We need a four-rotor RC aerobatic aircraft with collective pitch: the blades change angle, so it can fly as hard upside down as right way up. It's for club pilots who have outgrown ordinary drones. We're a small specialist maker and sell through hobby dealers, about 1,500 a year. Dealers do the crash repairs and won't stock a wall of spares, so keep the number of different parts down. They want it on the shelf at about €800 without transmitter and battery, which leaves us roughly €300 to build one.

In the air it has to pull at least 2.5 times its own weight, both ways up, and flip at 360 degrees a second. Pilots feel slop straight away, so keep free play at the blades under 1 degree when new. They must also be able to tell nose from tail at a distance. It flies on the 4-cell 14.8 V, 2,200 mAh packs they already own (106 x 34 x 33 mm, XT60 plug), and a flight is 4.8 minutes at an average 300 W. Radio gear is the usual 2.4 GHz receiver, with three-pin servo plugs at 2.54 mm.

It goes in the back of a car, so no more than 850 x 850 mm with the blades turning, and no more than 1.6 kg ready to fly. It'll sit in that car at up to 70 °C with the pack out, and it must still run freely afterwards. A clumsy landing, say a 100 mm drop onto its feet, shouldn't put anything hard on the ground. Changing the pack should take no tools, and changing a blade only ordinary hand tools.

The designer's answer:

## What the flying asks for

I budget 1.23 kg. A first sum of the pieces comes nearer 1.4 kg, so I check against both. At 2.5 times 1.4 kg the four rotors must lift 34 N. I size each for 10 N, up or down, with symmetric blades at ±15° of pitch.

The flip matters more than the lift. A rotor of about 1.8 × 10⁻⁴ kg m² at 6,000 rpm, tipped at 360°/s, puts a peak couple of 2 × 1.8 × 10⁻⁴ × 628 × 6.28 ≈ 1.4 N m on its shaft. I take 1.5 N m. Each blade pulls outward with 0.0106 kg × 0.086 m × (628/s)² = 360 N.

## One motor or four, and where the rotors stand

| Choice | Option | Outcome |
|---|---|---|
| Drive | Four direct motors | Each needs 0.23 N m at peak, 85 % of what one 105 g motor gives. That is about 360 g out at the tips, plus four speed controllers. Rejected |
| | One motor, shafts and bevel gears | Eight meshes to align and to strip in a crash. Rejected |
| | **One motor, lengthwise shaft, four belts** | About 280 g with its motor, most of it on the centreline. Chosen |
| Frame | X, belts from one upright shaft | Belts 305 mm between centres, two of them crossed to reverse their rotors, and the shaft stands where the body should be. Rejected |
| | **H, arms square to a centre tube** | 211 mm centres. The hand of each belt's quarter twist sets its rotor's direction. Chosen |
| Rotors | 400 mm, the most that 850 mm allows at 450 mm spacing | The discs reach within 25 mm of the centreline, where pack and shell must be. Rejected |
| | **306 mm at 440 × 422 mm** | Sweeps 748 × 730 mm over the blades' corners and stays 18 mm outside the canopy's widest point. Chosen |

The pack lies ahead of the middle and the motor behind: 235 g × 121 mm against 105 g × 217 mm. The remaining electronics lie between.

## Getting torque round two corners

The motor is a 1,400 rpm/V outrunner: 20,700 rpm unloaded, 0.2 N m lasting, 0.27 N m peak at 41 A. Belts of 16:40 and 16:22 teeth reduce that 3.44 times, to 6,030 rpm unloaded. Each rotor then gets 0.27 × 3.44 / 4 = 0.23 N m before losses. An average 300 W is 20 A, or 0.14 N m, inside the lasting rating.

At peak the motor belt pulls 0.27 / 0.00764 = 35 N and each arm belt 22 N, so 6 mm and 4 mm wide HTD 3M belts are used.

The drive shaft is 5 mm steel and turns at up to 8,300 rpm. On the 417 mm between the joint blocks' bearings it would whirl at about 3,500 rpm. A third bearing, in a rubber carrier halfway along the tube, raises that to about 14,000 if its rubber, still to be measured, is stiff enough.

In a hot car the aluminium tube outgrows the shaft by 12 × 10⁻⁶ × 409 × 50 ≈ 0.25 mm, and some 40 mm of plastic adds 0.04 to 0.1 mm. The wheels stand 0.3 mm off their bearings; that can run out, so it must become about 0.5 mm.

## Holding a rotor in a flip

The 5 mm rotor shaft sees 1,500 / 12.3 = 122 MPa where it is plain. The groove for its retaining clip lies between the two bearings, where under a third of that moment is left: 0.3 × 1,500 / 6.3 = 71 MPa. The arm, a 13 × 0.5 mm tube, carries lift and couple together: 10 × 188 + 1,500 = 3,400 N mm at the block's mouth, or 57 MPa.

Each grip rides on two small ball bearings 12 mm apart, with a thrust bearing between them for the 360 N. With the grip and its bolt that makes about 420 N, which end in one M2.5 screw, at 420 / 3.4 = 124 MPa.

## Moving the blades without slop

A servo on each arm works a pushrod, a forked lever, a sliding ring and two links. I estimate 0.1 N m to twist each blade. Through the 12 mm pitch arm, the 20:18 lever and the 11 mm horn that asks 0.2 N m of a 0.4 N m servo, before friction. It is 17 N at the ring; to allow for friction I size the linkage for 25 N, which takes 0.31 N m.

Free play adds up to about 0.19 mm at the 12 mm arm, or 0.9°. This is why the lever turns on brass bushes with 0.03 mm of clearance and the links on ground dowels with 0.04 mm. Only 0.1° is left for the servo's gears and the bearings, and they will take more. Before release the grips' pitch arms must be made longer and the yoke wider to match, and the lever's pivot moved out clear of the yoke, with both its arms lengthened alike, so that the play measured at the blades is under 1°; that costs more travel at slider and servo. The model doesn't have these changes yet: it still shows the 12 mm pitch arms, with the yoke and lever that go with them.

## Pieces the cost aim shapes

At 1,500 aircraft a year there are 3,000 joint blocks and 12,000 blades. Moulding pays for its tools there, and milled aluminium brackets would not fit €300. Drawn aluminium tube replaces carbon: all five tubes weigh about 76 g, so there is little left to save. One blade mould and one grip mould serve all four rotors, because both shapes are alike above and below.

| Pieces | Material | Process and what it asks |
|---|---|---|
| Centre tube, arms | 6061-T6 | Sawn and drilled in one plane; arm ends slotted |
| Joint blocks, rotor bases, grips, levers, slider rings, clamps, canopy post | PA6-GF30 | Moulded; block bores sized afterwards |
| Blades | PA6-GF30 | Moulded, gated at the root so fibres run outward |
| Landing and electronics supports | PA6 | Moulded, open below for the core |
| Yokes, links, rollers | Acetal | Moulded; the links' sockets spring off their cores |
| Pulleys, drive wheels | 6061-T6 | Turned, teeth milled; loose flanges staked on |
| Motor plate | 6061-T6 | Laser-cut, bearing seat reamed |
| Rotor shafts, hubs | 42CrMo4 | Turned; shafts hardened and ground |
| Drive shaft | Hardened shaft steel | Cut, flats milled, ground |
| Sleeves, lever bushes | Brass C360 | Turned |
| Battery tray | Phenolic laminate | Routed |
| Canopy | Polycarbonate, 0.7 to 0.85 mm | Vacuum-formed, trimmed, painted |
| Controller case | ABS | Moulded |
| Loose pulley flanges | 5052-H32 | Stamped |
| Pivot spacers | 6061-T6 | Turned |
| Pushrods | Stainless steel 304 | Cut, threads rolled |
| Bearing carrier | NBR rubber | Pressed in a mould |
| Controller board | FR4 | Four layers, parts on top |

Bought in: motor, servos, 50 A speed controller, receiver, belts, bearings, ball links and fasteners.

## Leads clear of the blades

Four servos at 1 A and 0.1 A of logic draw 4.1 A from a 5 A regulator. Two leads share it, 2.05 A on each 3 A contact. The right-hand servo leads loop above their arms, so a cable tie holds each one down. The motor's three leads run along the right of the deck and are tied before they reach the motor.

## Building and mending it

1. Slide the tray clamps and the drive shaft into place, then fit the blocks and wheels.
2. Build each arm with its rotor as a unit and push it onto its dowel.
3. Hang the inner belts first. Raise each belt with its pulley onto the rotor shaft, draw the arm out for tension and clamp it.
4. Add motor plate, servos, feet, trays, electronics, blades and canopy.

For a pack change the canopy's nose unsnaps and swings up 40° about the tail. Two hook-and-loop straps hold the pack. One bolt and nut hold each blade.

## Check against the brief

- **Lift 2.5 times weight, both ways up:** to be tested, with little to spare. The structure is sized for 40 N, but 34 N already takes about 4 × 8.6 N × 7 m/s / 0.6 = 400 W at the rotors, and losses leave not much more of the motor's 600 W. The rotors' speed at 41 A has to be worked out first.
- **Flip at 360°/s:** to be tested; shaft and arm yield near 900 and 276 MPa, far above their 122 and 57. Each 4 mm hub stub takes half the couple, 750 / 6.3 = 119 MPa; its share of lift, notch and fatigue must still be worked out.
- **Free play under 1°:** not met yet; calculated 0.9°, without play in the servo's gears or the bearings, which will carry it past 1°. Still to be tested.
- **Nose from tail:** to be tested in the air; orange front blades, black rear ones.
- **Pack, plug and radio:** met; room for 106 × 34 × 33 mm, XT60 socket, 2.4 GHz receiver, pins at 2.54 mm.
- **4.8 minutes at 300 W:** to be tested; it uses 24 of the pack's 32.6 Wh.
- **850 × 850 mm:** met, 748 × 730 mm.
- **1.6 kg:** to be weighed; 1.23 kg budgeted, about 1.4 kg likely.
- **70 °C:** to be tested; growth of up to 0.35 mm can exceed the 0.3 mm play, which must be enlarged first.
- **100 mm drop:** to be tested; the legs should give about 12 mm of the 20.5 mm under the main pulley.
- **Pack without tools, blade with hand tools:** met; snap, straps and plug open by hand, the blade bolt with a 2.5 mm hex key.
- **1,500 a year, few spares:** met; the rotors share every piece but the lever, which has two hands, and the blades' colour.
- **€300 to build:** not costed; parts, tooling and assembly must be priced before release. Moulded brackets, plain tube and shared moulds serve it.

Trade-offs, and what they leave open:

- One failed motor or shaft stops all four rotors.
- Two arm belts meet their wheels about 3.7° askew and lean on a flange; the belt maker must confirm their load and life.
- At full pitch the servos work above their lasting 0.2 N m, so it can only be held briefly; servos rated for a lasting 0.31 N m must replace them.
- A rear arm belt can be changed only with the main pulley and the motor plate off, because the shaft runs through its loop.
- The legs' roots are highly stressed in the drop; the stress must be worked out and the section thickened to suit.
- The left-hand servo leads hang to about 3 mm from the ground and touch it in a hard landing; they must be tied higher.
- There is no fuse; the pack's plug is the only hard disconnect. The buyer has yet to be asked about this and the first point.

design.py (build123d, millimetres) builds the pieces and their assembly, and ends with product, the parts list, where each made piece names the folder of its shop programs. Its other words: bodies: what moves as one, the first standing still; joins: how the copies of a body hold; joints: a tree, each at 0 in the pose drawn; stops: copies that meet at the end of a range; loops: pins that close a linkage; couples: gears, screws, belts and cables; cables: drawn only; order: each copy with the way it comes from, and how far; show: about six seconds of the product at work; yearly: how many are made in a year; spec: the ratings, loads, sizes and flows of such a product; drives: what moves each axis; balances: it walks, flies, swims or balances; tolerances: datums, sizes and fits that matter, by piece. Part 1 of 3:

FILE: design.py
"""Collective-pitch quadcopter: one motor, a lengthwise shaft, four twisted belts, four servo-pitched rotors."""
import math
from functools import cache

from build123d import *


ARM_X, ROTOR_Y = 220, 211
SHAFT_Z, ARM_Z, BLADE_Z = 41, 60, 103
ARM_RISE = ARM_Z - SHAFT_Z
# Name, x, y, hand (1 turns anticlockwise from above), heading of the blades
ROTORS = [("front left", -ARM_X, -ROTOR_Y, 1, 47), ("rear left", ARM_X, -ROTOR_Y, -1, 13), ("front right", -ARM_X, ROTOR_Y, -1, -44), ("rear right", ARM_X, ROTOR_Y, 1, 31)]
HOVER_PITCH = 6
DRAFT = 1
SLIT, LEAD_IN, SEAT_LEAD, SEAT_TIGHT = 1.2, 0.4, 0.3, 0.06  # a moulded seat is this much under its bearing
PIN_TIGHT = 0.02  # and a reamed hole in plastic this much under its dowel
LINK_PLAY, BALL_PLAY, BUSH_PLAY = 0.04, 0.02, 0.03  # across; together they leave a blade under 1 degree of free pitch
PILOT_2, PILOT_22, CLEAR_22, PILOT_29, CLEAR_3, CLEAR_25 = 1.6, 1.7, 2.4, 2.3, 3.2, 2.7  # holes for M2 studs, tapping screws 2.2 and 2.9, M3 and M2.5

# ---- Tubes and shafts
ARM_D, TUBE_WALL = 13, 0.5
SPINE_D, KEY_AT, KEY_HOLE_D = 20, 4.5, 3  # at each end two screws key it against twisting
ARM_END, ARM_LENGTH, PEG_AT, PEG_D = 8.5, 199, 14, 3  # from the rotor's axis
ARM_KEY_Y, ARM_KEY_D, ARM_KEY_LENGTH, ARM_KEY_HOLE = 6.5, 3, 22, 23  # a dowel across the block holds the arm's rotor upright, and lets the arm slide to tension its belt
PIP_D, PIP_H, PIP_HOLE_D = 2.45, 0.45, 2.5  # the pip in each slit ring clicks into a hole in its tube
SHAFT_D, FLAT_DEPTH, FLAT_LENGTH, SHAFT_CHAMFER = 5, 0.4, 4, 0.3
BEARING_D, BEARING_W, BEARING_LIP_D, RING_NOSE_D = 11, 5, 9.6, 6.6  # ball bearing 685
BEARING_FLANGE_D, BEARING_FLANGE_T = 12.5, 1  # F685
CLIP_GROOVE_D, CLIP_T, CLIP_ROOM_D = 4, 0.7, 10  # DIN 6799 4; it lies between the rotor's bearings, clear of the head's bending moment
ROTOR_SHAFT_LENGTH = 70
CARRIER_LENGTH, CARRIER_SQUEEZE = 7, 0.4

# ---- Belt drive, HTD 3M
BELT_PITCH, PITCH_LINE, BELT_BACK = 3, 0.38, 1.2
GROOVE_R, GROOVE_DEPTH, GROOVE_FLANK, TOOTH_TIP_R = 1, 1.3, 15, 0.3  # a round root, flared flanks and rounded tips
MOTOR_TEETH, MAIN_TEETH, WHEEL_TEETH, ROTOR_TEETH = 16, 40, 16, 22
ARM_BELT_W, ARM_TRACK, MOTOR_BELT_W, MOTOR_TRACK = 4, 4.8, 6, 6.6
FLANGE_T = 0.8
STAKE_PROUD, STAKE_LAND, STAKE_OVER, STAKE_H = 0.6, 0.7, 0.35, 0.4  # the spigot's rim is peened over its flange
ROTOR_FLANGE, SMALL_FLANGE, MAIN_FLANGE_D = (25.4, 16), (17.6, 10), 41  # outside, bore
PULLEY_HUB_D, PULLEY_HUB = 13, 5.3
MAIN_RECESS_D, MAIN_RECESS = 32, 5.4
WHEEL_LAND, WHEEL_END = 2.2, 9  # from a drive wheel's middle to its tracks, and to its bearing
WHEEL_LAND_D, LAND_FLARE, LAND_FLARE_H = SMALL_FLANGE[0], 0.2, 0.8  # the land between the tracks is their middle flange, flared for the belts that run on askew
END_PLAY = 0.3  # each drive wheel is set this far off its bearing, with a feeler, so that the centre tube can grow when warm
MOTOR_RISE, MOTOR_SHAFT_D, MOTOR_SCREW_Y = 52.8, 4, 12.5  # centres for a 192 belt; motor face M3 on 25
ROLLER_X, ROLLER_Y, ROLLER_D, ROLLER_FLANGE_D, ROLLER_W = 13, 20, 9.6, 12, 5
ROLLER_BEARING_D, ROLLER_BEARING_W, ROLLER_SPACER = 7, 3, 4  # ball bearing 683

# ---- Joint block
BLOCK_HALF, BLOCK_SLEEVE_R, BLOCK_WEB = 23, 8.9, 2.2
BELT_WAY_R, BELT_WAY_END = 11.5, 5  # leaves 2.7 over the wheel's land, for the inner belt's 2.4
SOCKET_R, SOCKET_GROOVE, SOCKET_FLOOR, SOCKET_END = 12.3, 11.5, 15.5, 38
EAR_HALF, ARM_BOLT_Y, ARM_BOLT_Z, SPINE_BOLT, RIB_TOP = 4, 16, 29.5, (32.5, 15.5), 33.5
PINCH_NUT_SEAT, PINCH_NUT_POCKET = 3, 5.1  # DIN 985 M2.5
SEAT_X, SEAT_SCREWS_Z, SEAT_SCREW_DEPTH, BOLT_SEAT_D, SEAT_RIB = -13, (ARM_RISE, 30), 10.6, 6.2, (10, 3)
PAD_X, PAD_Z, PAD_W, PAD_T, PAD_SCREW_Y = 20, -14, 9, 6, 12
KEY_X, KEY_BOSS_Y, BOSS_R = SOCKET_FLOOR + KEY_AT, 16, 3.3
SPINE_LENGTH = 2 * (ARM_X - SOCKET_FLOOR)

# ---- Landing support
LEG_ROOT_T, LEG_TIP_T, LEG_ROOT_W, LEG_TIP_W, LEG_KNEE_Y, LEG_RAKE = 7, 3, 11.5, 5.5, 17, 9
LEG_WALL, LEG_CORED, LEG_HEAD_D = 3.4, 0.55, 6.2  # the legs are channels, open below, over this part of their length; a drop of 100 bends them 12
FOOT_Y, FOOT_LENGTH, FOOT_W, FOOT_T = 66, 36, 6, 4

# ---- Motor plate and canopy mounts
PLATE_T, PLATE_NECK_R, PLATE_WING, PLATE_HEAD_R, PLATE_SLOT, PLATE_SLOT_W, PLATE_WINDOW_D, PLATE_TAP = 5, 9, 20, 17, 2, 3.6, 9, 6.5
PLATE_X, PLATE_SEAT_D = ARM_X - SEAT_X, BEARING_D - 0.015
PIVOT_X, PIVOT_Z, PIVOT_FACE_Y = PLATE_X + PLATE_T / 2, 84, 33.5
SPACER_D, SPACER_LENGTH, SPIGOT_D, SPIGOT_LENGTH, PIVOT_HOLE_D = 7, 11.7, 4.8, 1.9, 5
FRICTION_D, FRICTION_T, SPACER_COLLAR_T = 9, 1.5, 1.2  # squeezed by 0.3, two rubber washers hold 0.4 N m against the canopy's 0.18
POST_X, POST_D, POST_ROOT_Z, POST_TOP_Z, POST_T, POST_COLLAR_D, POST_HOLE_D = -224, 4.2, 83, 98, 3, 6.4, 4.7
CATCH_BORE, CATCH_CORD, CATCH_Z = 2.5, 1.5, 93.6  # the O-ring in the post's groove, over which the nose snaps

# ---- Rotor base, from the arm's axis
BASE_R, BASE_BOTTOM, BASE_TOP, BASE_LIP = 8, -10, 8.5, 1
BASE_SLEEVE_R, BASE_SLEEVE_END, BASE_GAP, BASE_EAR = 8.5, 30, 0.2, 4.8
BASE_SCREWS = [(-10.5, -1), (26.5, 10.5), (26.5, -10.5)]
BASE_BEARINGS_Z = (BASE_BOTTOM + BASE_LIP, BASE_TOP - BASE_LIP - BEARING_W)
LUG_Z = SHAFT_Z + ROLLER_BEARING_W / 2 + ROLLER_SPACER - ARM_Z
LUG_T, LUG_W, PIVOT_BOSS_R, PIVOT_BOSS_X = 6, 7, 3.5, 7.4

# ---- Pitch mechanism: lever, ring, sleeve, yoke and links, as on a helicopter's tail
SLIDER_Z, YOKE_RISE = 80.5, 9  # the ring's middle at no pitch, and the yoke above it
SLEEVE_D, SLEEVE_BORE, SLEEVE_FLANGE_D, SLEEVE_FLANGE_T = 7, 5.04, 8.4, 0.8
SLEEVE_GROOVE_D, SLEEVE_GROOVE_W, YOKE_BEAD_D = 6.6, 1.2, 6.66
RING_D, RING_HALF, RING_PIN_D, RING_PIN_END = 14, 3.75, 2.6, 11
RING_BEARING_D, RING_BEARING_W = 11, 3  # ball bearing MR117
YOKE_R, YOKE_T, YOKE_W, YOKE_PIN_Y, YOKE_PIN_D = 5.2, 4.4, 6, 11.5, 1.5  # dowel ISO 2338
LINK_LENGTH, LINK_T, LINK_EYE_R, LINK_RING_R = 13.5, 2, 2.2, 3.7
LINK_THROAT_D = 4.6  # both mouths of the socket, through which the ball snaps
BALL_D, BALL_STAND, BALL_THREAD = 4.8, 5.6, 4  # link ball 4.8, M2
LEVER_OUT, LEVER_IN, LEVER_HUB_R, LEVER_CHEEK, LEVER_HALF, LEVER_H = 20, 18, 3.6, (7.6, 10.6), 13.4, 5.8
LEVER_BORE = 4
BUSH_D, BUSH_BORE, BUSH_LENGTH, BUSH_FLANGE_D, BUSH_FLANGE_T = LEVER_BORE - BUSH_PLAY, 2.3, 6.2, 5.5, 0.6
ROD_D, ROD_END_LENGTH, ROD_THREAD = 2, 17, 6

# ---- Rotor head, from the rotor's axis along the blade
HUB_D, HUB_HALF, HUB_SHOULDER_D, STUB_D, STUB_TAP, GRIP_END_PLAY = 11, 5, 5.2, 4, 6.5, 0.25
GRIP_BEARING_D, GRIP_BEARING_W, GRIP_BEARINGS_X, SHIM_T, THRUST_W = 8, 3, (6, 18), 0.3, 3.5  # two MR84, with the thrust bearing F4-8M between them
STUB_END, THRUST_X = GRIP_BEARINGS_X[1] + GRIP_BEARING_W, GRIP_BEARINGS_X[1] - SHIM_T - THRUST_W
GRIP_R, GRIP_COLLAR_R, GRIP_BOSS_R, GRIP_BOSS_Z, GRIP_SEAT_Z, GRIP_SLOT_X, GRIP_RIB_D, GRIP_RELIEF_D = 5.6, 6.5, 5.5, 8, 6.5, 24.5, 5.6, 6.8
PITCH_ARM, BOLT_X, BOLT_HOLE_D, NUT_POCKET, BOLT_LENGTH, BOLT_SHANK = 12, 35, 3.1, 5.6, 18, 12
ROOT_R, ROOT_T, BLADE_LENGTH = 10, 4.4, 118
TRAILING_EDGE = 0.8  # the thinnest that fills
ROOT_BOSS_R = 4.25  # a ball that fills the grip's bore, so that the bolt is carried right up to both cheeks
AIRFOIL = [(0, 0), (0, 0.37), (0.2, 0.73), (0.6, 0.45)]  # poles of a symmetric section, in parts of its chord and thickness
BLADE_ROWS = [(3, 9, -9, 3.8), (19, 10.5, -17.5, 3.2), (BLADE_LENGTH, 10.5, -16.5, 2.6)]  # x, leading edge, trailing edge, thickness

# ---- Servo 35 x 15 x 29, its horn and clamps
SERVO_X, SERVO_Y, SERVO_SIZE, SERVO_NOSE, SERVO_BOTTOM, SERVO_HOLES, SERVO_LUG_T = 19, 58, (15, 35, 29), 8, 32, 43, 2
HORN_R, HORN_LENGTH, HORN_Z, HORN_T = 11, 15, 68.6, 2
CLAMP_W, CLAMP_WALL, CLAMP_ARM_T, CLAMP_EAR_T, CLAMP_PINCH_X = 5.6, 2, 4.7, 3.6, 10.8
SERVO_MIDDLE = SERVO_SIZE[1] / 2 - SERVO_NOSE

# ---- Trays and electronics
SADDLE_W, SADDLE_TOP, SADDLE_BAR_T, SADDLE_EAR_Z, SADDLE_SCREW_Y = 6, 14.5, 5, 3, 14.5
TRAY_Z, TRAY_T = SHAFT_Z + SADDLE_TOP, 1.5
DECK_Z = TRAY_Z + TRAY_T
TRAY_X, TRAY_HALF, TRAY_SADDLES = (-181, -2), 20, (-177.5, -62)
BATTERY_X, BATTERY_SIZE, STRAP_W, STRAP_T, STRAP_SPAN = -121, (106, 34, 33), 16, 1, 60
SUPPORT_X, SUPPORT_HALF, SUPPORT_SKIRT_Z, SUPPORT_SKIRT_X, SUPPORT_SADDLES = (4, 172), 23, 32, (45, 168), (14, 164)
CONTROLLER_X, RECEIVER_X, ESC_X, PLUG_X, PAD_THICK = 56, 98, -30, -42, 2
TRAY_TIES, SUPPORT_TIES = [(-50, -TRAY_HALF), (-50, TRAY_HALF)], [(146, -14), (146, 14), (155, 0)]
TIE_R, TIE_W, TIE_T, TIE_HOLE_D = 3.4, 2.5, 0.7, 3
TIE_LEG = TIE_R + TIE_T / 2
ARM_TIE_Y, LOOP_R, LOOP_Z = 120, 3.6, ARM_Z + ARM_D / 2 + 2.1  # on each right arm the tie goes round lead and tube, and keeps the loop out of rotor and belt
RECEIVER_SIZE, AERIAL, ESC_SIZE = (20, 30, 8), 31, (54, 28, 11)
BOARD_SIZE, BOARD_R, BOARD_T, BOARD_Z, BOARD_SCREWS = (46, 32), 2, 1.6, 7.6, (39, 25)
CASE_SIZE, CASE_WALL, CASE_TOP, CASE_BOSS_D = (51, 37), 1.4, 13.6, 5
LAMP_AT, LAMP_HOLE_D = (7, -12), 2
HEADERS, HEADER_X, HEADER_STEP, PIN_PITCH, HEADER_H = 7, -10, 3.81, 2.54, 2.5  # servo plugs: three pins at 2.54
HEADER_YS = [(k - HEADERS / 2) * HEADER_STEP for k in range(HEADERS)]
PLUG_SIZE, PLUG_KEY, PLUG_PLAY = (7.9, 2.6, 14), 0.6, 0.2  # JR plug: two chamfered corners key it

# ---- Canopy. A row: x, half width at SKIRT_Z, then (half width, z) of shoulder, waist line, roof edge, fin root and fin edge
CANOPY_WALL, CANOPY_ROOF = 0.7, 0.85  # forming draws the flanks thinner than the roof
SKIRT_Z, CANOPY_STATIONS, CANOPY_BLENDS = 40, 40, (4, 3, 4, 2, 2.5)
CANOPY_ROWS = [
    (-250, 26, (23, 68), (17, 79), (12, 84), (8, 86), (4, 87)),
    (-235, 29, (26, 76), (21, 87), (14, 92), (9, 93), (4, 94)),
    (-218, 33, (30, 81), (25, 91), (17, 95), (10, 96), (4, 97)),
    (-190, 34, (30, 84), (25, 93), (17, 97), (10, 98), (4, 98)),
    (-150, 34, (30, 85), (25, 93), (17, 98), (10, 99), (4, 99)),
    (-100, 34, (30, 85), (24, 94), (16, 99), (10, 100), (4, 100)),
    (-58, 34, (30, 85), (23, 95), (15, 99), (10, 100), (4, 100)),
    (-42, 34, (30, 85), (21, 95), (14, 100), (10, 101), (4, 101)),
    (-20, 33, (29, 86), (21, 96), (16, 111), (10, 112), (4, 113)),
    (5, 33, (29, 88), (22, 97), (17, 121), (10, 123), (4, 124)),
    (50, 34, (31, 88), (23, 98), (18, 131), (10, 133), (5, 134)),
    (95, 36, (33, 87), (23, 98), (18, 134), (10, 136), (5, 137)),
    (126, 38, (34, 86), (24, 97), (17, 134), (10, 136), (6, 138)),
    (142, 39, (34, 86), (24, 96), (18, 131), (10, 135), (7, 143)),
    (175, 38, (34, 85), (24, 95), (19, 125), (10, 134), (7, 145)),
    (210, 36, (32, 85), (23, 94), (20, 119), (10, 133), (7, 147)),
    (236, 33, (29, 85), (22, 93), (19, 115), (10, 131), (7, 147)),
    (256, 29, (26, 85), (19, 92), (16, 112), (10, 128), (7, 146)),
    (296, 22, (19, 84), (14, 90), (11, 108), (8, 124), (5, 142)),
]
# The side view that closes nose and tail, and three points each on the facets at their corners
CANOPY_ENDS = [(-247, 25), (-242, 73), (-237, 83), (-212, 99), (-205, 160), (236, 160), (271, 143), (279, 135), (283, 88), (288, 85), (291, 25)]
CANOPY_FACETS = [[(-245, 10, 80), (-240, 25, 73), (-222, 22, 95)], [(-245, 22, 49), (-233, 31, 49), (-241, 21, 75)], [(289, 15, 66), (281, 8, 135), (281, 24, 66)]]
NOSE_BLEND, TAIL_BLEND, FIN_Z = 3, 1.6, 100  # the edges of the nose's facets, and of the tail above FIN_Z
# The scoop on the bonnet: x, half width at its root and at its edge, height
SCOOP_ROWS = [(-154, 16, 11, 121), (-135, 16, 11, 122), (-117, 15, 10, 120), (-102, 14, 8, 114), (-94, 12, 6, 105), (-90, 9, 4, 95)]
SCOOP_ROOT_Z, SCOOP_FRONT, SCOOP_LIP_R, SCOOP_BLEND = 88, [(-151, 90), (-146, 125)], 3, 5
# The swelling that carries each pivot and runs down into the flap: z, half width, x from and to at the root, x from and to on the face
PIVOT_SWELL = [(SKIRT_Z - 2, 37.6, 176, 272, 226, 259), (PIVOT_Z - 6, PIVOT_FACE_Y + 0.1, 186, 262, 228, 244), (PIVOT_Z + 5.5, PIVOT_FACE_Y - 0.1, 204, 258, 229, 242), (PIVOT_Z + 8, 32, 210, 256, 229.5, 241.5), (PIVOT_Z + 10, 28, 217, 252, 230, 241), (PIVOT_Z + 12, 19, 224, 246, 231, 240)]
SWELL_ROOT_Y, SWELL_BLEND = 16, 4
CANOPY_SWING = 40
FLAP_X = PIVOT_X + Vector(ARM_X - PIVOT_X, ARM_Z - PIVOT_Z).rotate(Axis.Z, CANOPY_SWING).X + ARM_D / 2
# The trimmed edge from nose to tail: x, z, corner radius
CANOPY_EDGE = [(-255, 49, 0), (-234, 49, 2), (-230, 71, 10), (-199, 72, 30), (-161, 46, 10), (-110, 46, 200), (20, 57, 300), (157, 45, 10), (181, 64, 30), (203, 69, 40), (223, 69, 8), (231, 63, 8), (FLAP_X, 63, 6.6), (FLAP_X, 51, 2), (254, 55, 3), (256, 65, 5), (300, 67, 0)]


# ---- Sketch helpers

def outline(points, plane=Plane.XZ):
    with BuildSketch(plane) as sketch:
        Polygon(*points, align=None)
    return sketch.sketch


def hole(at, along, d, depth):
    """Takes a round hole out of the piece that is being built."""
    add(Solid.make_cylinder(d / 2, depth, Plane(at, z_dir=along)), mode=Mode.SUBTRACT)


def clamp_bore(d, width, axis):
    """Chamfers both mouths of a clamp's bore."""
    half = [(width / 2 - LEAD_IN, d / 2), (width / 2, d / 2 + LEAD_IN), (width / 2, 0)]
    plane = Plane((0, 0, 0), x_dir=axis.direction, z_dir=(0, 0, 1))
    add(Solid.revolve(outline([*half, *((-a, r) for a, r in half[::-1])], plane).face(), 360, axis), mode=Mode.SUBTRACT)


def pip(at, along):
    """Stands on a clamp's bore, with a taper that rides onto the tube."""
    add(Solid.make_cylinder(PIP_D / 2, CLAMP_WALL / 2 + PIP_H / 2, Plane(at - along * CLAMP_WALL / 2, z_dir=along)))
    add(Solid.make_cone(PIP_D / 2, PIP_D / 2 - PIP_H, PIP_H / 2, Plane(at + along * PIP_H / 2, z_dir=along)))


def lead_in(at, along, d):
    """The chamfer at the mouth of a seat."""
    return Solid.make_cone(d / 2 + SEAT_LEAD, d / 2, SEAT_LEAD, Plane(at, z_dir=along))


def tip_radius(teeth):
    return teeth * BELT_PITCH / (2 * math.pi) - PITCH_LINE


def groove_form(teeth):
    """For the groove on +x: the centre of its root, the normal of its +y flank, and the centre of the rounded tip there."""
    root, flank = Vector(tip_radius(teeth) - GROOVE_DEPTH + GROOVE_R, 0), Vector(1, 0).rotate(Axis.Z, GROOVE_FLANK)
    normal = flank.rotate(Axis.Z, 90)
    across = root.dot(normal) + GROOVE_R + TOOTH_TIP_R
    return root, normal, normal * across + flank * math.sqrt((tip_radius(teeth) - TOOTH_TIP_R) ** 2 - across ** 2)


def grooves(teeth, z):
    root, normal, tip = groove_form(teeth)
    crest = tip.normalized()
    side = [root + normal * GROOVE_R, tip - normal * TOOTH_TIP_R, tip + (crest - normal).normalized() * TOOTH_TIP_R, tip + crest * TOOTH_TIP_R, tip + crest]
    other = [Vector(p.X, -p.Y) for p in side]
    with BuildSketch() as groove:
        with BuildLine():
            ThreePointArc(side[0], root - (GROOVE_R, 0), other[0])
            for points in (side, other):
                Line(*points[:2])
                ThreePointArc(*points[1:4])
            Polyline(side[3], side[4], other[4], other[3])
        make_face()
    with BuildSketch(Plane.XY.offset(z)) as sketch:
        with PolarLocations(0, teeth):
            add(groove.sketch)
    return sketch.sketch


# ---- Canopy

def inset(points, wall):
    """An open outline, drawn clockwise, moved inward by wall."""
    points = [Vector(p) for p in points]
    sides = [(b - a).normalized().rotate(Axis.Z, -90) for a, b in zip(points, points[1:])]
    return [p + (a + b) * (wall / (1 + a.dot(b))) for p, a, b in zip(points, [sides[0], *sides], [*sides, sides[-1]])]


def even_rows(rows, count):
    """Rows at even steps of x, on curves through the given rows that never overshoot them."""
    rates = [[(v - u) / (b[0] - a[0]) for u, v in zip(a, b)] for a, b in zip(rows, rows[1:])]
    slopes = [rates[0], *([2 * p * q / (p + q) if p * q > 0 else 0 for p, q in zip(a, b)] for a, b in zip(rates, rates[1:])), rates[-1]]
    out = []
    for step in range(count + 1):
        x = rows[0][0] + (rows[-1][0] - rows[0][0]) * step / count
        k = max(i for i in range(len(rows) - 1) if rows[i][0] <= x)
        h = rows[k + 1][0] - rows[k][0]
        t = (x - rows[k][0]) / h
        out.append([(1 + 2 * t) * (1 - t) ** 2 * a + t * (1 - t) ** 2 * h * p + t * t * (3 - 2 * t) * b + t * t * (t - 1) * h * q for a, b, p, q in zip(rows[k], rows[k + 1], slopes[k], slopes[k + 1])])
    return out


def shell_section(x, half, blends, wall, floor):
    """A section across x, from the corners of its right half, with blended creases."""
    corners = inset([*((-y, z) for y, z in half), *half[::-1]], wall)
    corners[0], corners[-1] = (a + (b - a) * ((floor - a.Y) / (b.Y - a.Y)) for a, b in (corners[:2], corners[:-3:-1]))
    poles = [corners[0]]
    for a, p, b, r in zip(corners, corners[1:], corners[2:], [*blends, *blends[::-1]]):
        poles += [p + (a - p) * min(r / (a - p).length, 0.4), p, p + (b - p) * min(r / (b - p).length, 0.4)]
    poles = [Vector(x, p.X, p.Y) for p in [*poles, corners[-1]]]
    spans = len(poles) - 3
    return Wire([Edge.make_bspline(poles, [0, 0, 0, *range(spans + 1), spans, spans, spans], 3), Edge.make_line(poles[-1], poles[0])])


def scoop_section(x, root, edge, z):
    half = [(root, SCOOP_ROOT_Z), ((root + 2 * edge) / 3, (SCOOP_ROOT_Z + 3 * z) / 4), (edge, z), (edge / 3, z)]
    poles = [Vector(x, y, high) for y, high in (*((-y, high) for y, high in half), *half[::-1])]
    return Wire([Edge.make_bspline(poles, [0, 0, 0, *range(6), 5, 5, 5], 3), Edge.make_line(poles[-1], poles[0])])


def swell_section(z, face, root_from, root_to, face_from, face_to, wall):
    side = inset([(root_from, SWELL_ROOT_Y), (face_from, face), (face_to, face), (root_to, SWELL_ROOT_Y)], wall)
    with BuildSketch(Plane.XY.offset(z - wall)) as sketch:
        Polygon(*side, *((p.X, -p.Y) for p in side[::-1]), align=None)
        fillet([v for v in sketch.vertices() if abs(v.Y) > SWELL_ROOT_Y + 1], SWELL_BLEND - wall)
    return sketch.sketch


@cache
def canopy_form(wall=0.0):
    """The solid that the canopy's outside bounds or, with wall, its inside."""
    rows = even_rows([(x, w, *(v for corner in corners for v in corner)) for x, w, *corners in CANOPY_ROWS], CANOPY_STATIONS)
    hull = Solid.make_loft([shell_section(r[0], [(r[1], SKIRT_Z), *zip(r[2::2], r[3::2])], CANOPY_BLENDS, wall, SKIRT_Z - wall) for r in rows])
    scoop = Solid.make_loft([scoop_section(x - 0.6 * wall * (x > SCOOP_ROWS[2][0]), root - wall, edge - wall, z - wall) for x, root, edge, z in SCOOP_ROWS])
    foot, top = inset(SCOOP_FRONT, wall)
    ends = inset(CANOPY_ENDS, wall)
    with BuildPart() as form:
        add(scoop)
        split(bisect_by=Plane((foot.X, 0, foot.Y), z_dir=(top.Y - foot.Y, 0, foot.X - top.X)))
        fillet(form.faces().sort_by(Axis.X)[0].edges().sort_by(SortBy.LENGTH)[-1], SCOOP_LIP_R - wall)
        add(hull)
        fillet(form.edges(Select.NEW), SCOOP_BLEND + wall)
        loft([swell_section(*row, wall) for row in PIVOT_SWELL], ruled=True)
        extrude(outline([*ends, (ends[-1].X, 0), (ends[0].X, 0)]), amount=60, both=True, mode=Mode.INTERSECT)
        for facet in CANOPY_FACETS:
            for side in (1, -1):
                a, b, c = (Vector(x, side * y, z) for x, y, z in facet)
                inward = (b - a).cross(c - a).normalized() * side
                split(bisect_by=Plane(a + inward * wall, z_dir=inward))
        fillet([e for e in form.edges() if e.center().X < CANOPY_ENDS[4][0] and e.center().Z > SKIRT_Z + 1], NOSE_BLEND - wall)
        fillet([e for e in form.edges() if e.center().X > PIVOT_SWELL[1][3] and e.center().Z > FIN_Z], TAIL_BLEND - wall)
    return form.part


def canopy_inside():
    return Pos(0, 0, CANOPY_WALL - CANOPY_ROOF) * canopy_form(CANOPY_WALL)


def canopy_edge():
    with BuildLine() as edge:
        FilletPolyline(*[(x, z) for x, z, _ in CANOPY_EDGE], radius=[r for _, _, r in CANOPY_EDGE[1:-1]])
    return edge.wire()


def make_canopy():
    outside, inside, edge = canopy_form(), canopy_inside(), canopy_edge()
    with BuildPart() as canopy:
        add(outside)
        add(inside, mode=Mode.SUBTRACT)
        with BuildSketch(Plane.XZ):
            with BuildLine():
                add(edge)
                Polyline(CANOPY_EDGE[-1][:2], (CANOPY_EDGE[-1][0], 0), (CANOPY_EDGE[0][0], 0), CANOPY_EDGE[0][:2])
            make_face()
            with Locations((PIVOT_X, PIVOT_Z)):
                Circle(PIVOT_HOLE_D / 2)
        extrude(amount=60, both=True, mode=Mode.SUBTRACT)
        hole((POST_X, 0, POST_TOP_Z), (0, 0, -1), POST_HOLE_D, 15)
    return canopy.part


POST_PLATE_X = -ARM_X + SEAT_X


def make_canopy_post():
    """Built where it stands, on the front block's seat. The canopy's nose snaps down over the O-ring in its groove, and lies on its sloping collar."""
    low, high = (SHAFT_Z + z for z in SEAT_SCREWS_Z)
    x, r, root, groove = POST_PLATE_X, POST_D / 2, CATCH_BORE / 2, CATCH_CORD / 2 + 0.1
    foot, top = (p - (0, CANOPY_ROOF - CANOPY_WALL) for p in inset(CANOPY_ENDS, CANOPY_WALL)[2:4])
    axis = Axis((POST_X, 0, 0), (0, 0, 1))
    with BuildPart() as post:
        collar = [(0, POST_ROOT_Z), (2, POST_ROOT_Z), (POST_COLLAR_D / 2, POST_ROOT_Z + 4), (POST_COLLAR_D / 2, POST_TOP_Z), (0, POST_TOP_Z)]
        revolve(outline([(POST_X + a, z) for a, z in collar]), axis)
        split(bisect_by=Plane((foot.X, 0, foot.Y), z_dir=(top.Y - foot.Y, 0, foot.X - top.X)))
        extrude(outline([(x, low - 4), (x, high + 4), (POST_X + 2, POST_ROOT_Z - 1.6), (POST_X + 2, POST_ROOT_Z + 1.4), (POST_X - 1, POST_ROOT_Z + 1.4), (x - POST_T, high + 6), (x - POST_T, low - 4)]), amount=3, both=True)
        pin = [(0, POST_ROOT_Z + 4), (r, POST_ROOT_Z + 4), (r, CATCH_Z - groove), (root, CATCH_Z - groove), (root, CATCH_Z + groove), (r, CATCH_Z + groove), (r, POST_TOP_Z - 1.5), (r - 0.8, POST_TOP_Z), (0, POST_TOP_Z)]
        revolve(outline([(POST_X + a, z) for a, z in pin]), axis)
        for z in (low, high):
            hole((x, 0, z), (-1, 0, 0), CLEAR_3, POST_T)
    return post.part


SPACER_PROFILE = [(SPACER_D / 2, 0), (SPACER_D / 2, SPACER_LENGTH - SPACER_COLLAR_T), (FRICTION_D / 2, SPACER_LENGTH - SPACER_COLLAR_T), (FRICTION_D / 2, SPACER_LENGTH), (SPIGOT_D / 2, SPACER_LENGTH), (SPIGOT_D / 2, SPACER_LENGTH + SPIGOT_LENGTH)]


def bored(profile, bore):
    """A turned piece: its outside from bottom to top, and a plain bore."""
    with BuildPart() as piece:
        revolve(outline([(bore / 2, profile[0][1]), *profile, (bore / 2, profile[-1][1])]), Axis.Z)
    return piece.part


def make_pivot_spacer():
    return bored(SPACER_PROFILE, CLEAR_3)


# ---- Frame

def make_centre_tube():
    with BuildPart() as tube:
        with BuildSketch(Plane.YZ):
            Circle(SPINE_D / 2)
            Circle(SPINE_D / 2 - TUBE_WALL, mode=Mode.SUBTRACT)
        extrude(amount=SPINE_LENGTH / 2, both=True)
        for end in (1, -1):
            hole((end * (ARM_X - KEY_X), -SPINE_D, 0), (0, 1, 0), KEY_HOLE_D, 2 * SPINE_D)
        for x in (*TRAY_SADDLES, *SUPPORT_SADDLES):
            hole((x, -SPINE_D, 0), (0, 1, 0), PIP_HOLE_D, 2 * SPINE_D)
    return tube.part


SERVO_LUGS = (SERVO_MIDDLE - SERVO_HOLES / 2, SERVO_MIDDLE + SERVO_HOLES / 2)
ARM_PIPS = [ROTOR_Y - SERVO_Y + lug - ARM_END for lug in SERVO_LUGS]
ARM_SLOT_W, ARM_SLOT_END = ARM_KEY_D + 0.04, ARM_LENGTH - (ARM_KEY_Y - BLOCK_WEB)  # the centre of the slot's round end


def make_arm_tube():
    with BuildPart() as tube:
        with BuildSketch(Plane.XZ):
            Circle(ARM_D / 2)
            Circle(ARM_D / 2 - TUBE_WALL, mode=Mode.SUBTRACT)
        extrude(amount=-ARM_LENGTH)
        hole((-ARM_D, PEG_AT - ARM_END, 0), (1, 0, 0), PEG_D + 0.1, 2 * ARM_D)
        for y in ARM_PIPS:
            hole((-ARM_D, y, 0), (1, 0, 0), PIP_HOLE_D, 2 * ARM_D)
        with BuildSketch(Plane.YZ):
            with Locations((ARM_LENGTH, 0)):
                SlotCenterToCenter(2 * (ARM_LENGTH - ARM_SLOT_END), ARM_SLOT_W)
        extrude(amount=ARM_D, both=True, mode=Mode.SUBTRACT)
    return tube.part


SOCKET_SLIT_X = 26
SOCKET_SLIT = [(SOCKET_SLIT_X, -SLIT / 2), (SOCKET_END + 6, -SLIT / 2 - 0.3), (SOCKET_END + 6, SLIT / 2 + 0.3), (SOCKET_SLIT_X, SLIT / 2)]


def socket_room(stock):
    lip = WHEEL_END + BEARING_W
    return outline([(lip, 0), (lip, BEARING_LIP_D / 2), (SOCKET_FLOOR, BEARING_LIP_D / 2), (SOCKET_FLOOR, 7.4), (SOCKET_GROOVE, 7.5), (SOCKET_GROOVE, 9.2), (SOCKET_FLOOR, 9.3), (SOCKET_FLOOR, SPINE_D / 2 - stock), (SOCKET_END - 0.5, SPINE_D / 2), (SOCKET_END, SPINE_D / 2 + 0.5), (SOCKET_END, 0)])


def nut_pocket(at, along, across, depth):
    return Solid.extrude(Face(Wire.make_polygon([Plane(at, across, along).from_local_coords(Vector(PINCH_NUT_POCKET / math.sqrt(3), 0).rotate(Axis.Z, 60 * k)) for k in range(6)])), Vector(along) * depth)


def make_joint_block(stock=0):
    """Origin on the drive shaft under the arms; +x runs along the centre tube. As moulded, the tubes' bores narrow by stock, and the keys have no holes yet."""
    with BuildPart() as block:
        # Sleeve for the two arms, with the rib that their pinch bolts draw shut
        with BuildSketch(Plane.XZ):
            with Locations((0, ARM_RISE)):
                Circle(BLOCK_SLEEVE_R)
            with Locations((0, RIB_TOP)):
                RectangleRounded(2 * EAR_HALF + 1, 11, 1.5, align=(Align.CENTER, Align.MAX))
        extrude(amount=BLOCK_HALF, both=True, taper=DRAFT)
        # Socket for the centre tube, the wall and strut that tie it to the sleeve, its ears, the bosses for its key screws and the pad for the feet
        revolve(outline([(WHEEL_END, 0), (WHEEL_END, 8), (WHEEL_END + 0.4, SOCKET_R), (SOCKET_END, SOCKET_R), (SOCKET_END, 0)]), Axis.X)
        extrude(outline([(WHEEL_END + 0.1, 0), (WHEEL_END + 0.1, 12), (6, 16), (7.5, 18.5), (SOCKET_GROOVE + 0.4, 13.5), (SOCKET_GROOVE + 0.4, 0)]), amount=SOCKET_R - 0.3, both=True, taper=DRAFT)
        extrude(outline([(5, 24), (6.2, 26), (SOCKET_SLIT_X - 1, 12.6), (SOCKET_SLIT_X - 2.2, 10.6)]), amount=6, both=True, taper=DRAFT)
        extrude(outline([(7, 23), (SOCKET_SLIT_X - 3, 11.5), (10, 11)]), amount=1, both=True)
        with BuildSketch(Plane.XZ):
            with Locations((SPINE_BOLT[0], SPINE_BOLT[1] - 1.5)):
                RectangleRounded(9, 11, 3)
        extrude(amount=EAR_HALF, both=True, taper=DRAFT)
        with BuildSketch(Plane.XZ):
            with Locations((KEY_X, 0)):
                Circle(BOSS_R)
        extrude(amount=KEY_BOSS_Y, both=True, taper=DRAFT)
        with BuildSketch(Plane.XZ):
            with Locations((PAD_X, PAD_Z + PAD_T / 2 - 0.2)):
                Rectangle(PAD_W + 0.6, PAD_T + 0.6)
        extrude(amount=PAD_SCREW_Y + 4, both=True, taper=DRAFT)
        with Locations((PAD_X, 0, PAD_Z - 1)):
            Box(20, 40, 2, mode=Mode.SUBTRACT)
        # Seat for the motor plate or the canopy post
        for z, reach in zip(SEAT_SCREWS_Z, (6, 9.5)):
            with BuildSketch(Plane.YZ.offset(SEAT_X)):
                with Locations((0, z)):
                    Circle(BOSS_R)
            extrude(amount=reach)
        reach, half = SEAT_RIB
        extrude(outline([(SEAT_X - 0.5, ARM_RISE - half), (-7, ARM_RISE - half), (-7, ARM_RISE + half), (SEAT_X - 0.5, ARM_RISE + half)]), amount=reach, both=True, taper=DRAFT)
        split(bisect_by=Plane.YZ.offset(SEAT_X))
        # Bores, slits and screw holes
        for side in (1, -1):
            room = [(0, BLOCK_WEB), (ARM_D / 2 - stock, BLOCK_WEB), (ARM_D / 2, BLOCK_HALF - 0.5), (ARM_D / 2 + 0.5, BLOCK_HALF), (0, BLOCK_HALF)]
            revolve(outline([(r, side * y) for r, y in room], Plane.XY.offset(ARM_RISE)), Axis((0, 0, ARM_RISE), (0, 1, 0)), mode=Mode.SUBTRACT)
            extrude(outline([(-SLIT / 2, side * BLOCK_WEB), (SLIT / 2, side * BLOCK_WEB), (SLIT / 2 + 0.3, side * BLOCK_HALF), (-SLIT / 2 - 0.3, side * BLOCK_HALF)], Plane.XY.offset(ARM_RISE)), amount=20, mode=Mode.SUBTRACT)
            hole((-10, side * ARM_BOLT_Y, ARM_BOLT_Z), (1, 0, 0), CLEAR_25, 20)
            hole((-EAR_HALF, side * ARM_BOLT_Y, ARM_BOLT_Z), (-1, 0, 0), BOLT_SEAT_D, 2)
            add(nut_pocket((PINCH_NUT_SEAT, side * ARM_BOLT_Y, ARM_BOLT_Z), (1, 0, 0), (0, 1, 0), EAR_HALF), mode=Mode.SUBTRACT)
            if not stock:
                hole((SEAT_X, side * ARM_KEY_Y, ARM_RISE), (1, 0, 0), ARM_KEY_D - PIN_TIGHT, ARM_KEY_HOLE)
                add(lead_in((SEAT_X, side * ARM_KEY_Y, ARM_RISE), (1, 0, 0), ARM_KEY_D - PIN_TIGHT), mode=Mode.SUBTRACT)
            hole((PAD_X, side * PAD_SCREW_Y, PAD_Z), (0, 0, 1), PILOT_29, PAD_T + 0.3)
            hole((KEY_X, 0, 0), (0, side, 0), PILOT_29, KEY_BOSS_Y)
        revolve(socket_room(stock), Axis.X, mode=Mode.SUBTRACT)
        hole((WHEEL_END, 0, 0), (1, 0, 0), BEARING_D - SEAT_TIGHT, BEARING_W)
        add(lead_in((WHEEL_END, 0, 0), (1, 0, 0), BEARING_D - SEAT_TIGHT), mode=Mode.SUBTRACT)
        hole((BELT_WAY_END, 0, 0), (-1, 0, 0), 2 * BELT_WAY_R, 2 * BELT_WAY_END)
        extrude(outline(SOCKET_SLIT, Plane.XY), amount=20, mode=Mode.SUBTRACT)
        hole((SPINE_BOLT[0], -10, SPINE_BOLT[1]), (0, 1, 0), CLEAR_25, 20)
        add(nut_pocket((SPINE_BOLT[0], PINCH_NUT_SEAT, SPINE_BOLT[1]), (0, 1, 0), (1, 0, 0), EAR_HALF), mode=Mode.SUBTRACT)
        for z in SEAT_SCREWS_Z:
            hole((SEAT_X, 0, z), (1, 0, 0), PILOT_29, SEAT_SCREW_DEPTH)
    return block.part


LEG_TOP_Z = SHAFT_Z + PAD_Z


def leg_section(x, y, z, width, depth):
    lean = 0.3
    return outline([(x - width / 2, z), (x - width / 2 + lean, z - depth / 2), (x + width / 2 - lean, z - depth / 2), (x + width / 2, z), (x + width / 2 - lean, z + depth / 2), (x - width / 2 + lean, z + depth / 2)], Plane.XZ.offset(-y))


LEG_ROWS = [(0, LEG_KNEE_Y, LEG_TOP_Z - LEG_ROOT_T / 2, LEG_ROOT_W, LEG_ROOT_T), (LEG_RAKE, FOOT_Y - 2, FOOT_T / 2 + 0.3, LEG_TIP_W, LEG_TIP_T)]


def leg_channel():
    """The hollow under both legs; it narrows and runs out toward the feet."""
    def section(x, y, z, width, depth, wall):
        half, roof, floor = width / 2 - LEG_WALL, z + depth / 2 - wall, z - depth / 2 - 1
        return outline([(x - half - 0.2, floor), (x + half + 0.2, floor), (x + half, roof), (x - half, roof)], Plane.XZ.offset(-y)).face().outer_wire()

    knee, foot = LEG_ROWS
    end = [a + (b - a) * LEG_CORED for a, b in zip(knee, foot)]
    rows = [(*knee, LEG_WALL), (*end, end[-1] - 0.3)]
    return Solid.make_loft([section(x, side * y, *rest) for side, run in ((-1, rows[::-1]), (1, rows)) for x, y, *rest in run], ruled=True)


def make_landing_support():
    channel = leg_channel()
    with BuildPart() as support:
        loft([leg_section(x, side * y, *rest) for side, rows in ((-1, LEG_ROWS[::-1]), (1, LEG_ROWS)) for x, y, *rest in rows], ruled=True)
        add(channel, mode=Mode.SUBTRACT)
        for side in (1, -1):
            with BuildPart():
                with BuildSketch():
                    with Locations((LEG_RAKE, side * FOOT_Y)):
                        SlotOverall(FOOT_LENGTH, FOOT_W)
                foot = extrude(amount=FOOT_T)
                fillet(foot.edges().filter_by(Plane.XY), 1.5)
            hole((0, side * PAD_SCREW_Y, LEG_TOP_Z), (0, 0, -1), CLEAR_3, LEG_WALL)
            hole((0, side * PAD_SCREW_Y, LEG_TOP_Z - LEG_WALL), (0, 0, -1), LEG_HEAD_D, LEG_ROOT_T)
    return support.part


def plate_outline():
    wing = PIVOT_Z - SHAFT_Z
    with BuildSketch() as sketch:
        half = [(PLATE_NECK_R, 0), (PLATE_NECK_R, wing - 13), (PLATE_WING, wing - 5), (PLATE_WING, wing + 5), (PLATE_HEAD_R, MOTOR_RISE + 6), (PLATE_NECK_R, MOTOR_RISE + 10)]
        Polygon(*half, *((-x, y) for x, y in half[::-1]), align=None)
        fillet([v for v in sketch.vertices() if v.Y > 1], 3.5)
        Circle(PLATE_NECK_R)
    return sketch.sketch


def make_motor_plate():
    """Lies flat: the drive shaft at the origin, the motor toward +y"""
    with BuildPart() as plate:
        extrude(plate_outline(), amount=PLATE_T)
        with BuildSketch():
            Circle(PLATE_SEAT_D / 2)
            with Locations(*[(0, z) for z in SEAT_SCREWS_Z]):
                Circle(CLEAR_3 / 2)
            with Locations((0, MOTOR_RISE)):
                SlotCenterToCenter(PLATE_SLOT, PLATE_WINDOW_D, rotation=90)
            with Locations((MOTOR_SCREW_Y, MOTOR_RISE), (-MOTOR_SCREW_Y, MOTOR_RISE)):
                SlotCenterToCenter(PLATE_SLOT, PLATE_SLOT_W, rotation=90)
        extrude(amount=PLATE_T, mode=Mode.SUBTRACT)
        add(lead_in((0, 0, PLATE_T), (0, 0, -1), PLATE_SEAT_D), mode=Mode.SUBTRACT)
        for side in (1, -1):
            hole((side * PLATE_WING, PIVOT_Z - SHAFT_Z, PLATE_T / 2), (-side, 0, 0), 3, PLATE_TAP)
            hole((side * PLATE_WING, PIVOT_Z - SHAFT_Z, PLATE_T / 2), (-side, 0, 0), 2.5, PLATE_TAP + 1.5)
    return plate.part


def make_bearing_carrier():
    """Holds the middle bearing between two lips, in the centre tube"""
    r, seat, half = SPINE_D / 2 - TUBE_WALL + CARRIER_SQUEEZE, (BEARING_D - SEAT_TIGHT) / 2, CARRIER_LENGTH / 2
    side = [(seat, BEARING_W / 2), (seat - 0.4, BEARING_W / 2), (seat - 0.2, half), (r - 0.8, half), (r, half - 0.8)]
    with BuildPart() as carrier:
        revolve(outline([*side, *((x, -z) for x, z in side[::-1])]), Axis.Z)
    return carrier.part


def make_tray_clamp():
    """A slit ring on the centre tube; the longer of the tray's two screws draws it shut"""
    half, under = SADDLE_SCREW_Y + 3, SADDLE_TOP - SADDLE_BAR_T
    with BuildPart() as clamp:
        with BuildSketch(Plane.YZ):
            Circle(SPINE_D / 2 + CLAMP_WALL)
            Polygon((-half, SADDLE_TOP), (-half, under), (half, under), (half, SADDLE_TOP), align=None)
            Polygon((9, SADDLE_EAR_Z), (half, SADDLE_EAR_Z), (half, 8.2), (8, 8.2), align=None)
            Circle(SPINE_D / 2, mode=Mode.SUBTRACT)
            Polygon((6.6, 6), (8.8, 8.2), (half, 8.2), (half, under), (8.2, under), (5.6, 6.9), align=None, mode=Mode.SUBTRACT)
        extrude(amount=SADDLE_W / 2, both=True)
        clamp_bore(SPINE_D, SADDLE_W, Axis.X)
        pip(Vector(0, -SPINE_D / 2, 0), Vector(0, 1, 0))
        hole((0, SADDLE_SCREW_Y, SADDLE_TOP), (0, 0, -1), CLEAR_22, SADDLE_BAR_T)
        for side in (1, -1):
            hole((0, side * SADDLE_SCREW_Y, SADDLE_TOP), (0, 0, -1), PILOT_22, SADDLE_TOP - SADDLE_EAR_Z)
    return clamp.part


STRAP_XS = (BATTERY_X - STRAP_SPAN / 2, BATTERY_X + STRAP_SPAN / 2)
TRAY_TIE_HOLES = [*((x, y - math.copysign(TIE_LEG, y)) for x, y in TRAY_TIES), *((ESC_X, side * (ESC_SIZE[1] + TIE_T) / 2) for side in (1, -1))]
TRAY_WINDOWS, TRAY_WINDOW, TRAY_WINDOW_R = [*STRAP_XS, BATTERY_X], (22, 18), 4


def tray_outline():
    with BuildSketch() as sketch:
        with Locations((sum(TRAY_X) / 2, 0)):
            Rectangle(TRAY_X[1] - TRAY_X[0], 2 * TRAY_HALF)
        with Locations(*[(x, side * (BATTERY_SIZE[1] / 2 + 5)) for x in STRAP_XS for side in (1, -1)]):
            RectangleRounded(STRAP_W + 5, 10, 2, mode=Mode.SUBTRACT)
        fillet([v for v in sketch.vertices() if v.X in TRAY_X], 3)
    return sketch.sketch


def make_battery_tray():
    with BuildPart() as tray:
        extrude(tray_outline(), amount=TRAY_T)
        with BuildSketch():
            with Locations(*[(x, 0) for x in TRAY_WINDOWS]):
                RectangleRounded(*TRAY_WINDOW, TRAY_WINDOW_R)
            with Locations(*[(x, side * SADDLE_SCREW_Y) for x in TRAY_SADDLES for side in (1, -1)]):
                Circle(CLEAR_22 / 2)
            with Locations(*TRAY_TIE_HOLES):
                Circle(TIE_HOLE_D / 2)
        extrude(amount=TRAY_T, mode=Mode.SUBTRACT)
    return tray.part


def support_section(wall):
    """The channel's outside or, with wall, its inside."""
    lean = (DECK_Z - SUPPORT_SKIRT_Z) * math.tan(math.radians(3))
    with BuildSketch(Plane.YZ) as sketch:
        half = [(SUPPORT_HALF + lean - wall, SUPPORT_SKIRT_Z), (SUPPORT_HALF - wall, DECK_Z - wall)]
        Polygon(*half, *((-y, z) for y, z in half[::-1]), align=None)
        fillet(sketch.vertices().group_by(Axis.Y)[-1], 3 - wall)
    return sketch.sketch


SUPPORT_SIDE = [(SUPPORT_SKIRT_X[0], SUPPORT_SKIRT_Z), (SUPPORT_X[0], TRAY_Z - 2), (SUPPORT_X[0] + 0.5, DECK_Z + 1), (SUPPORT_X[1] - 0.5, DECK_Z + 1), (SUPPORT_X[1], TRAY_Z - 2), (SUPPORT_SKIRT_X[1], SUPPORT_SKIRT_Z)]


def make_electronics_support():
    """A deck with skirts, built where it stands."""
    with BuildPart() as support:
        extrude(support_section(0), amount=ARM_X)
        extrude(support_section(TRAY_T), amount=ARM_X, mode=Mode.SUBTRACT)
        extrude(outline(SUPPORT_SIDE), amount=2 * SUPPORT_HALF, both=True, mode=Mode.INTERSECT)
        for side in (1, -1):
            for x in SUPPORT_SADDLES:
                hole((x, side * SADDLE_SCREW_Y, DECK_Z), (0, 0, -1), CLEAR_22, TRAY_T)
            for x, y in SUPPORT_TIES:
                hole((x, y + side * TIE_LEG, DECK_Z), (0, 0, -1), TIE_HOLE_D, TRAY_T)
    return support.part


# ---- Drive

MAIN_NOSE = 0.5
PULLEY_X = PLATE_X + PLATE_T + BEARING_FLANGE_T + MAIN_NOSE + PULLEY_HUB + FLANGE_T + MOTOR_TRACK  # the open side of the first stage's two pulleys
PULLEY_Z = SHAFT_Z - ARM_TRACK / 2  # the underside of a rotor pulley's teeth
ROTOR_NOSE = ARM_Z + BASE_BEARINGS_Z[0] - PULLEY_Z - ARM_TRACK - FLANGE_T - PULLEY_HUB
# Teeth, bore, track, flange across, bore of the loose flange, nose that bears on a bearing's inner ring
ROTOR_PULLEY = (ROTOR_TEETH, SHAFT_D, ARM_TRACK, *ROTOR_FLANGE, ROTOR_NOSE)
MOTOR_PULLEY = (MOTOR_TEETH, MOTOR_SHAFT_D, MOTOR_TRACK, *SMALL_FLANGE, 0)
MAIN_PULLEY = (MAIN_TEETH, SHAFT_D, MOTOR_TRACK, MAIN_FLANGE_D, 0, MAIN_NOSE)


def set_screw_z(track):
    return track + FLANGE_T + PULLEY_HUB / 2


def spigot_profile(d, staked):
    """From the end of the teeth outward, as staked or as turned."""
    r, end, head = d / 2, FLANGE_T + STAKE_PROUD, FLANGE_T + STAKE_H
    if staked:
        return [(r, 0), (r, FLANGE_T), (r + STAKE_OVER, FLANGE_T), (r + STAKE_OVER, head), (r - STAKE_LAND, head), (r - STAKE_LAND, end)]
    return [(r, 0), (r, end - 0.2), (r - 0.2, end)]


def pulley_profile(teeth, bore, track, flange, spigot, nose, staked):
    r, top = tip_radius(teeth), track + FLANGE_T + PULLEY_HUB
    below = [(x, -z) for x, z in spigot_profile(spigot, staked)[::-1]] if spigot else []
    above = [(RING_NOSE_D / 2, top), (RING_NOSE_D / 2, top + nose)] if nose else []
    return [*below, (r, 0), (r, track), (flange / 2, track), (flange / 2, track + FLANGE_T), (PULLEY_HUB_D / 2, track + FLANGE_T), (PULLEY_HUB_D / 2, top - 0.3), (PULLEY_HUB_D / 2 - 0.3, top), *above]

def pulley(teeth, bore, track, flange, spigot, nose, staked=True):
    blank = bored(pulley_profile(teeth, bore, track, flange, spigot, nose, staked), bore)
    with BuildPart() as piece:
        add(blank)
        extrude(grooves(teeth, 0), amount=track, mode=Mode.SUBTRACT)
        hole((0, 0, set_screw_z(track)), (1, 0, 0), 3, PULLEY_HUB_D)
        if not spigot:
            hole((0, 0, 0), (0, 0, 1), MAIN_RECESS_D, MAIN_RECESS)
    return piece.part


def make_rotor_pulley():
    return pulley(*ROTOR_PULLEY)


def make_motor_pulley():
    return pulley(*MOTOR_PULLEY)


def make_main_pulley():
    return pulley(*MAIN_PULLEY)


WHEEL_TRACK_END, WHEEL_HALF = WHEEL_LAND + ARM_TRACK, WHEEL_END - END_PLAY


def wheel_profile(staked):
    tip, spigot = tip_radius(WHEEL_TEETH), [(r, WHEEL_TRACK_END + z) for r, z in spigot_profile(SMALL_FLANGE[1], staked)]
    land = [(WHEEL_LAND_D / 2, WHEEL_LAND - LAND_FLARE), (WHEEL_LAND_D / 2 - LAND_FLARE_H, WHEEL_LAND), (tip, WHEEL_LAND)]
    half = [*land, (tip, WHEEL_TRACK_END), *spigot, (RING_NOSE_D / 2, spigot[-1][1]), (RING_NOSE_D / 2, WHEEL_HALF)]
    return [*((r, -z) for r, z in half[::-1]), *half]


def make_drive_wheel(staked=True):
    """Two tracks, one for the left belt and one for the right"""
    blank = bored(wheel_profile(staked), SHAFT_D)
    with BuildPart() as wheel:
        add(blank)
        for z in (WHEEL_LAND, -WHEEL_TRACK_END):
            extrude(grooves(WHEEL_TEETH, z), amount=ARM_TRACK, mode=Mode.SUBTRACT)
        hole((0, 0, 0), (1, 0, 0), 3, WHEEL_LAND_D)
    return wheel.part


def flange(outside, bore):
    with BuildPart() as piece:
        with BuildSketch():
            Circle(outside / 2)
            Circle(bore / 2, mode=Mode.SUBTRACT)
        extrude(amount=FLANGE_T)
    return piece.part


def make_rotor_flange():
    return flange(*ROTOR_FLANGE)


def make_small_flange():
    return flange(*SMALL_FLANGE)


def shaft_profile(length):
    r = SHAFT_D / 2
    return [(0, 0), (r - SHAFT_CHAMFER, 0), (r, SHAFT_CHAMFER), (r, length - SHAFT_CHAMFER), (r - SHAFT_CHAMFER, length), (0, length)]


def shaft(length, flats, groove=None):
    """Along z, with a short flat toward +x for each set screw."""
    with BuildPart() as piece:
        revolve(outline(shaft_profile(length)), Axis.Z)
        with Locations(*[(SHAFT_D - FLAT_DEPTH, 0, z) for z in flats]):
            Box(SHAFT_D, SHAFT_D, FLAT_LENGTH, mode=Mode.SUBTRACT)
        if groove:
            revolve(outline([(CLIP_GROOVE_D / 2, groove), (SHAFT_D, groove), (SHAFT_D, groove + CLIP_T + 0.05), (CLIP_GROOVE_D / 2, groove + CLIP_T + 0.05)]), Axis.Z, mode=Mode.SUBTRACT)
    return piece.part


DRIVE_SHAFT_X, DRIVE_SHAFT_LENGTH = -ARM_X - WHEEL_END, 478
DRIVE_FLATS = [x - DRIVE_SHAFT_X for x in (-ARM_X, ARM_X, PULLEY_X - set_screw_z(MOTOR_TRACK))]
ROTOR_SHAFT_Z = PULLEY_Z - FLANGE_T
ROTOR_FLATS = [FLANGE_T + set_screw_z(ARM_TRACK), BLADE_Z - ROTOR_SHAFT_Z]
CLIP_Z = ARM_Z + BASE_BEARINGS_Z[0] + BEARING_W


def make_drive_shaft():
    return shaft(DRIVE_SHAFT_LENGTH, DRIVE_FLATS)


def make_rotor_shaft():
    return shaft(ROTOR_SHAFT_LENGTH, ROTOR_FLATS, CLIP_Z - ROTOR_SHAFT_Z)


def make_guide_roller():
    """Origin in the belt's middle; the bearing goes in from below."""
    seat, half = (ROLLER_BEARING_D - SEAT_TIGHT) / 2, ROLLER_W / 2
    with BuildPart() as roller:
        revolve(outline([(seat, SEAT_LEAD - half - 0.8), (seat + SEAT_LEAD, -half - 0.8), (ROLLER_FLANGE_D / 2, -half - 0.8), (ROLLER_FLANGE_D / 2, -half + 0.1), (ROLLER_D / 2, -half + 0.3), (ROLLER_D / 2, half), (seat - 0.6, half), (seat - 0.6, ROLLER_BEARING_W / 2), (seat, ROLLER_BEARING_W / 2)]), Axis.Z)
    return roller.part


# ---- Rotor base and pitch mechanism

LEVER_RISE = SLIDER_Z - ARM_Z


def base_room(side, reach=BLADE_Z):
    """The lower bearing, held on the shaft between pulley and clip, takes the lift both ways. Both lie on the base's rib; the cap's rib stands clear."""
    low, high = BASE_BEARINGS_Z
    clear, lip, seat = BASE_GAP * (side > 0), BEARING_LIP_D / 2, (BEARING_D - SEAT_TIGHT) / 2
    bottom, under_rib, over_rib, top = low - BASE_GAP / 2, low + BEARING_W + clear, high - clear, high + BEARING_W + BASE_GAP
    rib = [(seat, under_rib), (CLIP_ROOM_D / 2, under_rib), (CLIP_ROOM_D / 2, over_rib), (seat, over_rib)]
    return outline([(0, -reach), (lip, -reach), (lip, bottom), (seat, bottom), *rib, (seat, top), (lip, top), (lip, reach), (0, reach)])


def base_half(side, screw_hole):
    """Origin where the rotor's axis meets the arm's; +y runs inboard. The half lies toward side * x."""
    parting = Plane.YZ
    with BuildPart() as half:
        # Barrel and sleeve, their ends drafted
        revolve(outline([(0, BASE_BOTTOM - 0.1), (BASE_R, BASE_BOTTOM + 0.3), (BASE_R, BASE_TOP - 0.3), (0, BASE_TOP + 0.1)]), Axis.Z)
        revolve(outline([(0, 0), (BASE_R - 1.5, 0), (BASE_SLEEVE_R, 7), (BASE_SLEEVE_R, BASE_SLEEVE_END - 0.3), (0, BASE_SLEEVE_END + 0.1)], Plane.XY), Axis.Y)
        # Screw ears, the upright for the lever and the lug for the guide roller
        with BuildSketch(parting):
            for y, z in BASE_SCREWS:
                with Locations((y, z * 0.8) if y > 0 else (y + 2, z)):
                    SlotOverall(10, 5.8, rotation=90 * (y > 0))
        extrude(amount=side * BASE_EAR, taper=DRAFT)
        extrude(outline([(9, 7), (LEVER_OUT + 2.5, 7), (LEVER_OUT + 2.5, LEVER_RISE), (LEVER_OUT - 3, LEVER_RISE)], parting), amount=side * 2.8)
        with BuildSketch(parting):
            with Locations((LEVER_OUT, LEVER_RISE)):
                Circle(PIVOT_BOSS_R)
        extrude(amount=side * PIVOT_BOSS_X, taper=DRAFT)
        extrude(outline([(ROLLER_Y - 3, LUG_Z + 1), (ROLLER_Y + 3, LUG_Z + 1), (ROLLER_Y + 3, -7), (ROLLER_Y - 3, -7)], parting), amount=side * 2.8)
        with BuildSketch(parting):
            with Locations((ROLLER_Y, LUG_Z + LUG_T / 2 - 0.2)):
                RectangleRounded(LUG_W, LUG_T + 0.4, 0.8)
        extrude(amount=side * (ROLLER_X + LUG_W / 2), taper=DRAFT)
        split(bisect_by=Plane.XY.offset(LUG_Z))
        split(bisect_by=parting, keep=Keep.TOP if side > 0 else Keep.BOTTOM)
        # Seats for the bearings and the arm, the peg that clocks the arm, and the gap that lets the screws squeeze it
        revolve(base_room(side), Axis.Z, mode=Mode.SUBTRACT)
        hole((0, ARM_END, 0), (0, 1, 0), ARM_D, BASE_SLEEVE_END)
        with BuildSketch(parting.offset(side * (ARM_D / 2 - 1.5))):
            with Locations((PEG_AT, 0)):
                Circle(PEG_D / 2)
        extrude(amount=side * 2)
        with Locations((0, ARM_END + 20, 0)):
            Box(2 * BASE_GAP, 40, 60, mode=Mode.SUBTRACT)
        for y, z in BASE_SCREWS:
            hole((0, y, z), (side, 0, 0), screw_hole, BASE_EAR)
        hole((0, LEVER_OUT, LEVER_RISE), (side, 0, 0), PILOT_22, PIVOT_BOSS_X)
        hole((side * ROLLER_X, ROLLER_Y, LUG_Z), (0, 0, 1), PILOT_29, LUG_T)
    return half.part


def make_rotor_base():
    return base_half(-1, PILOT_22)
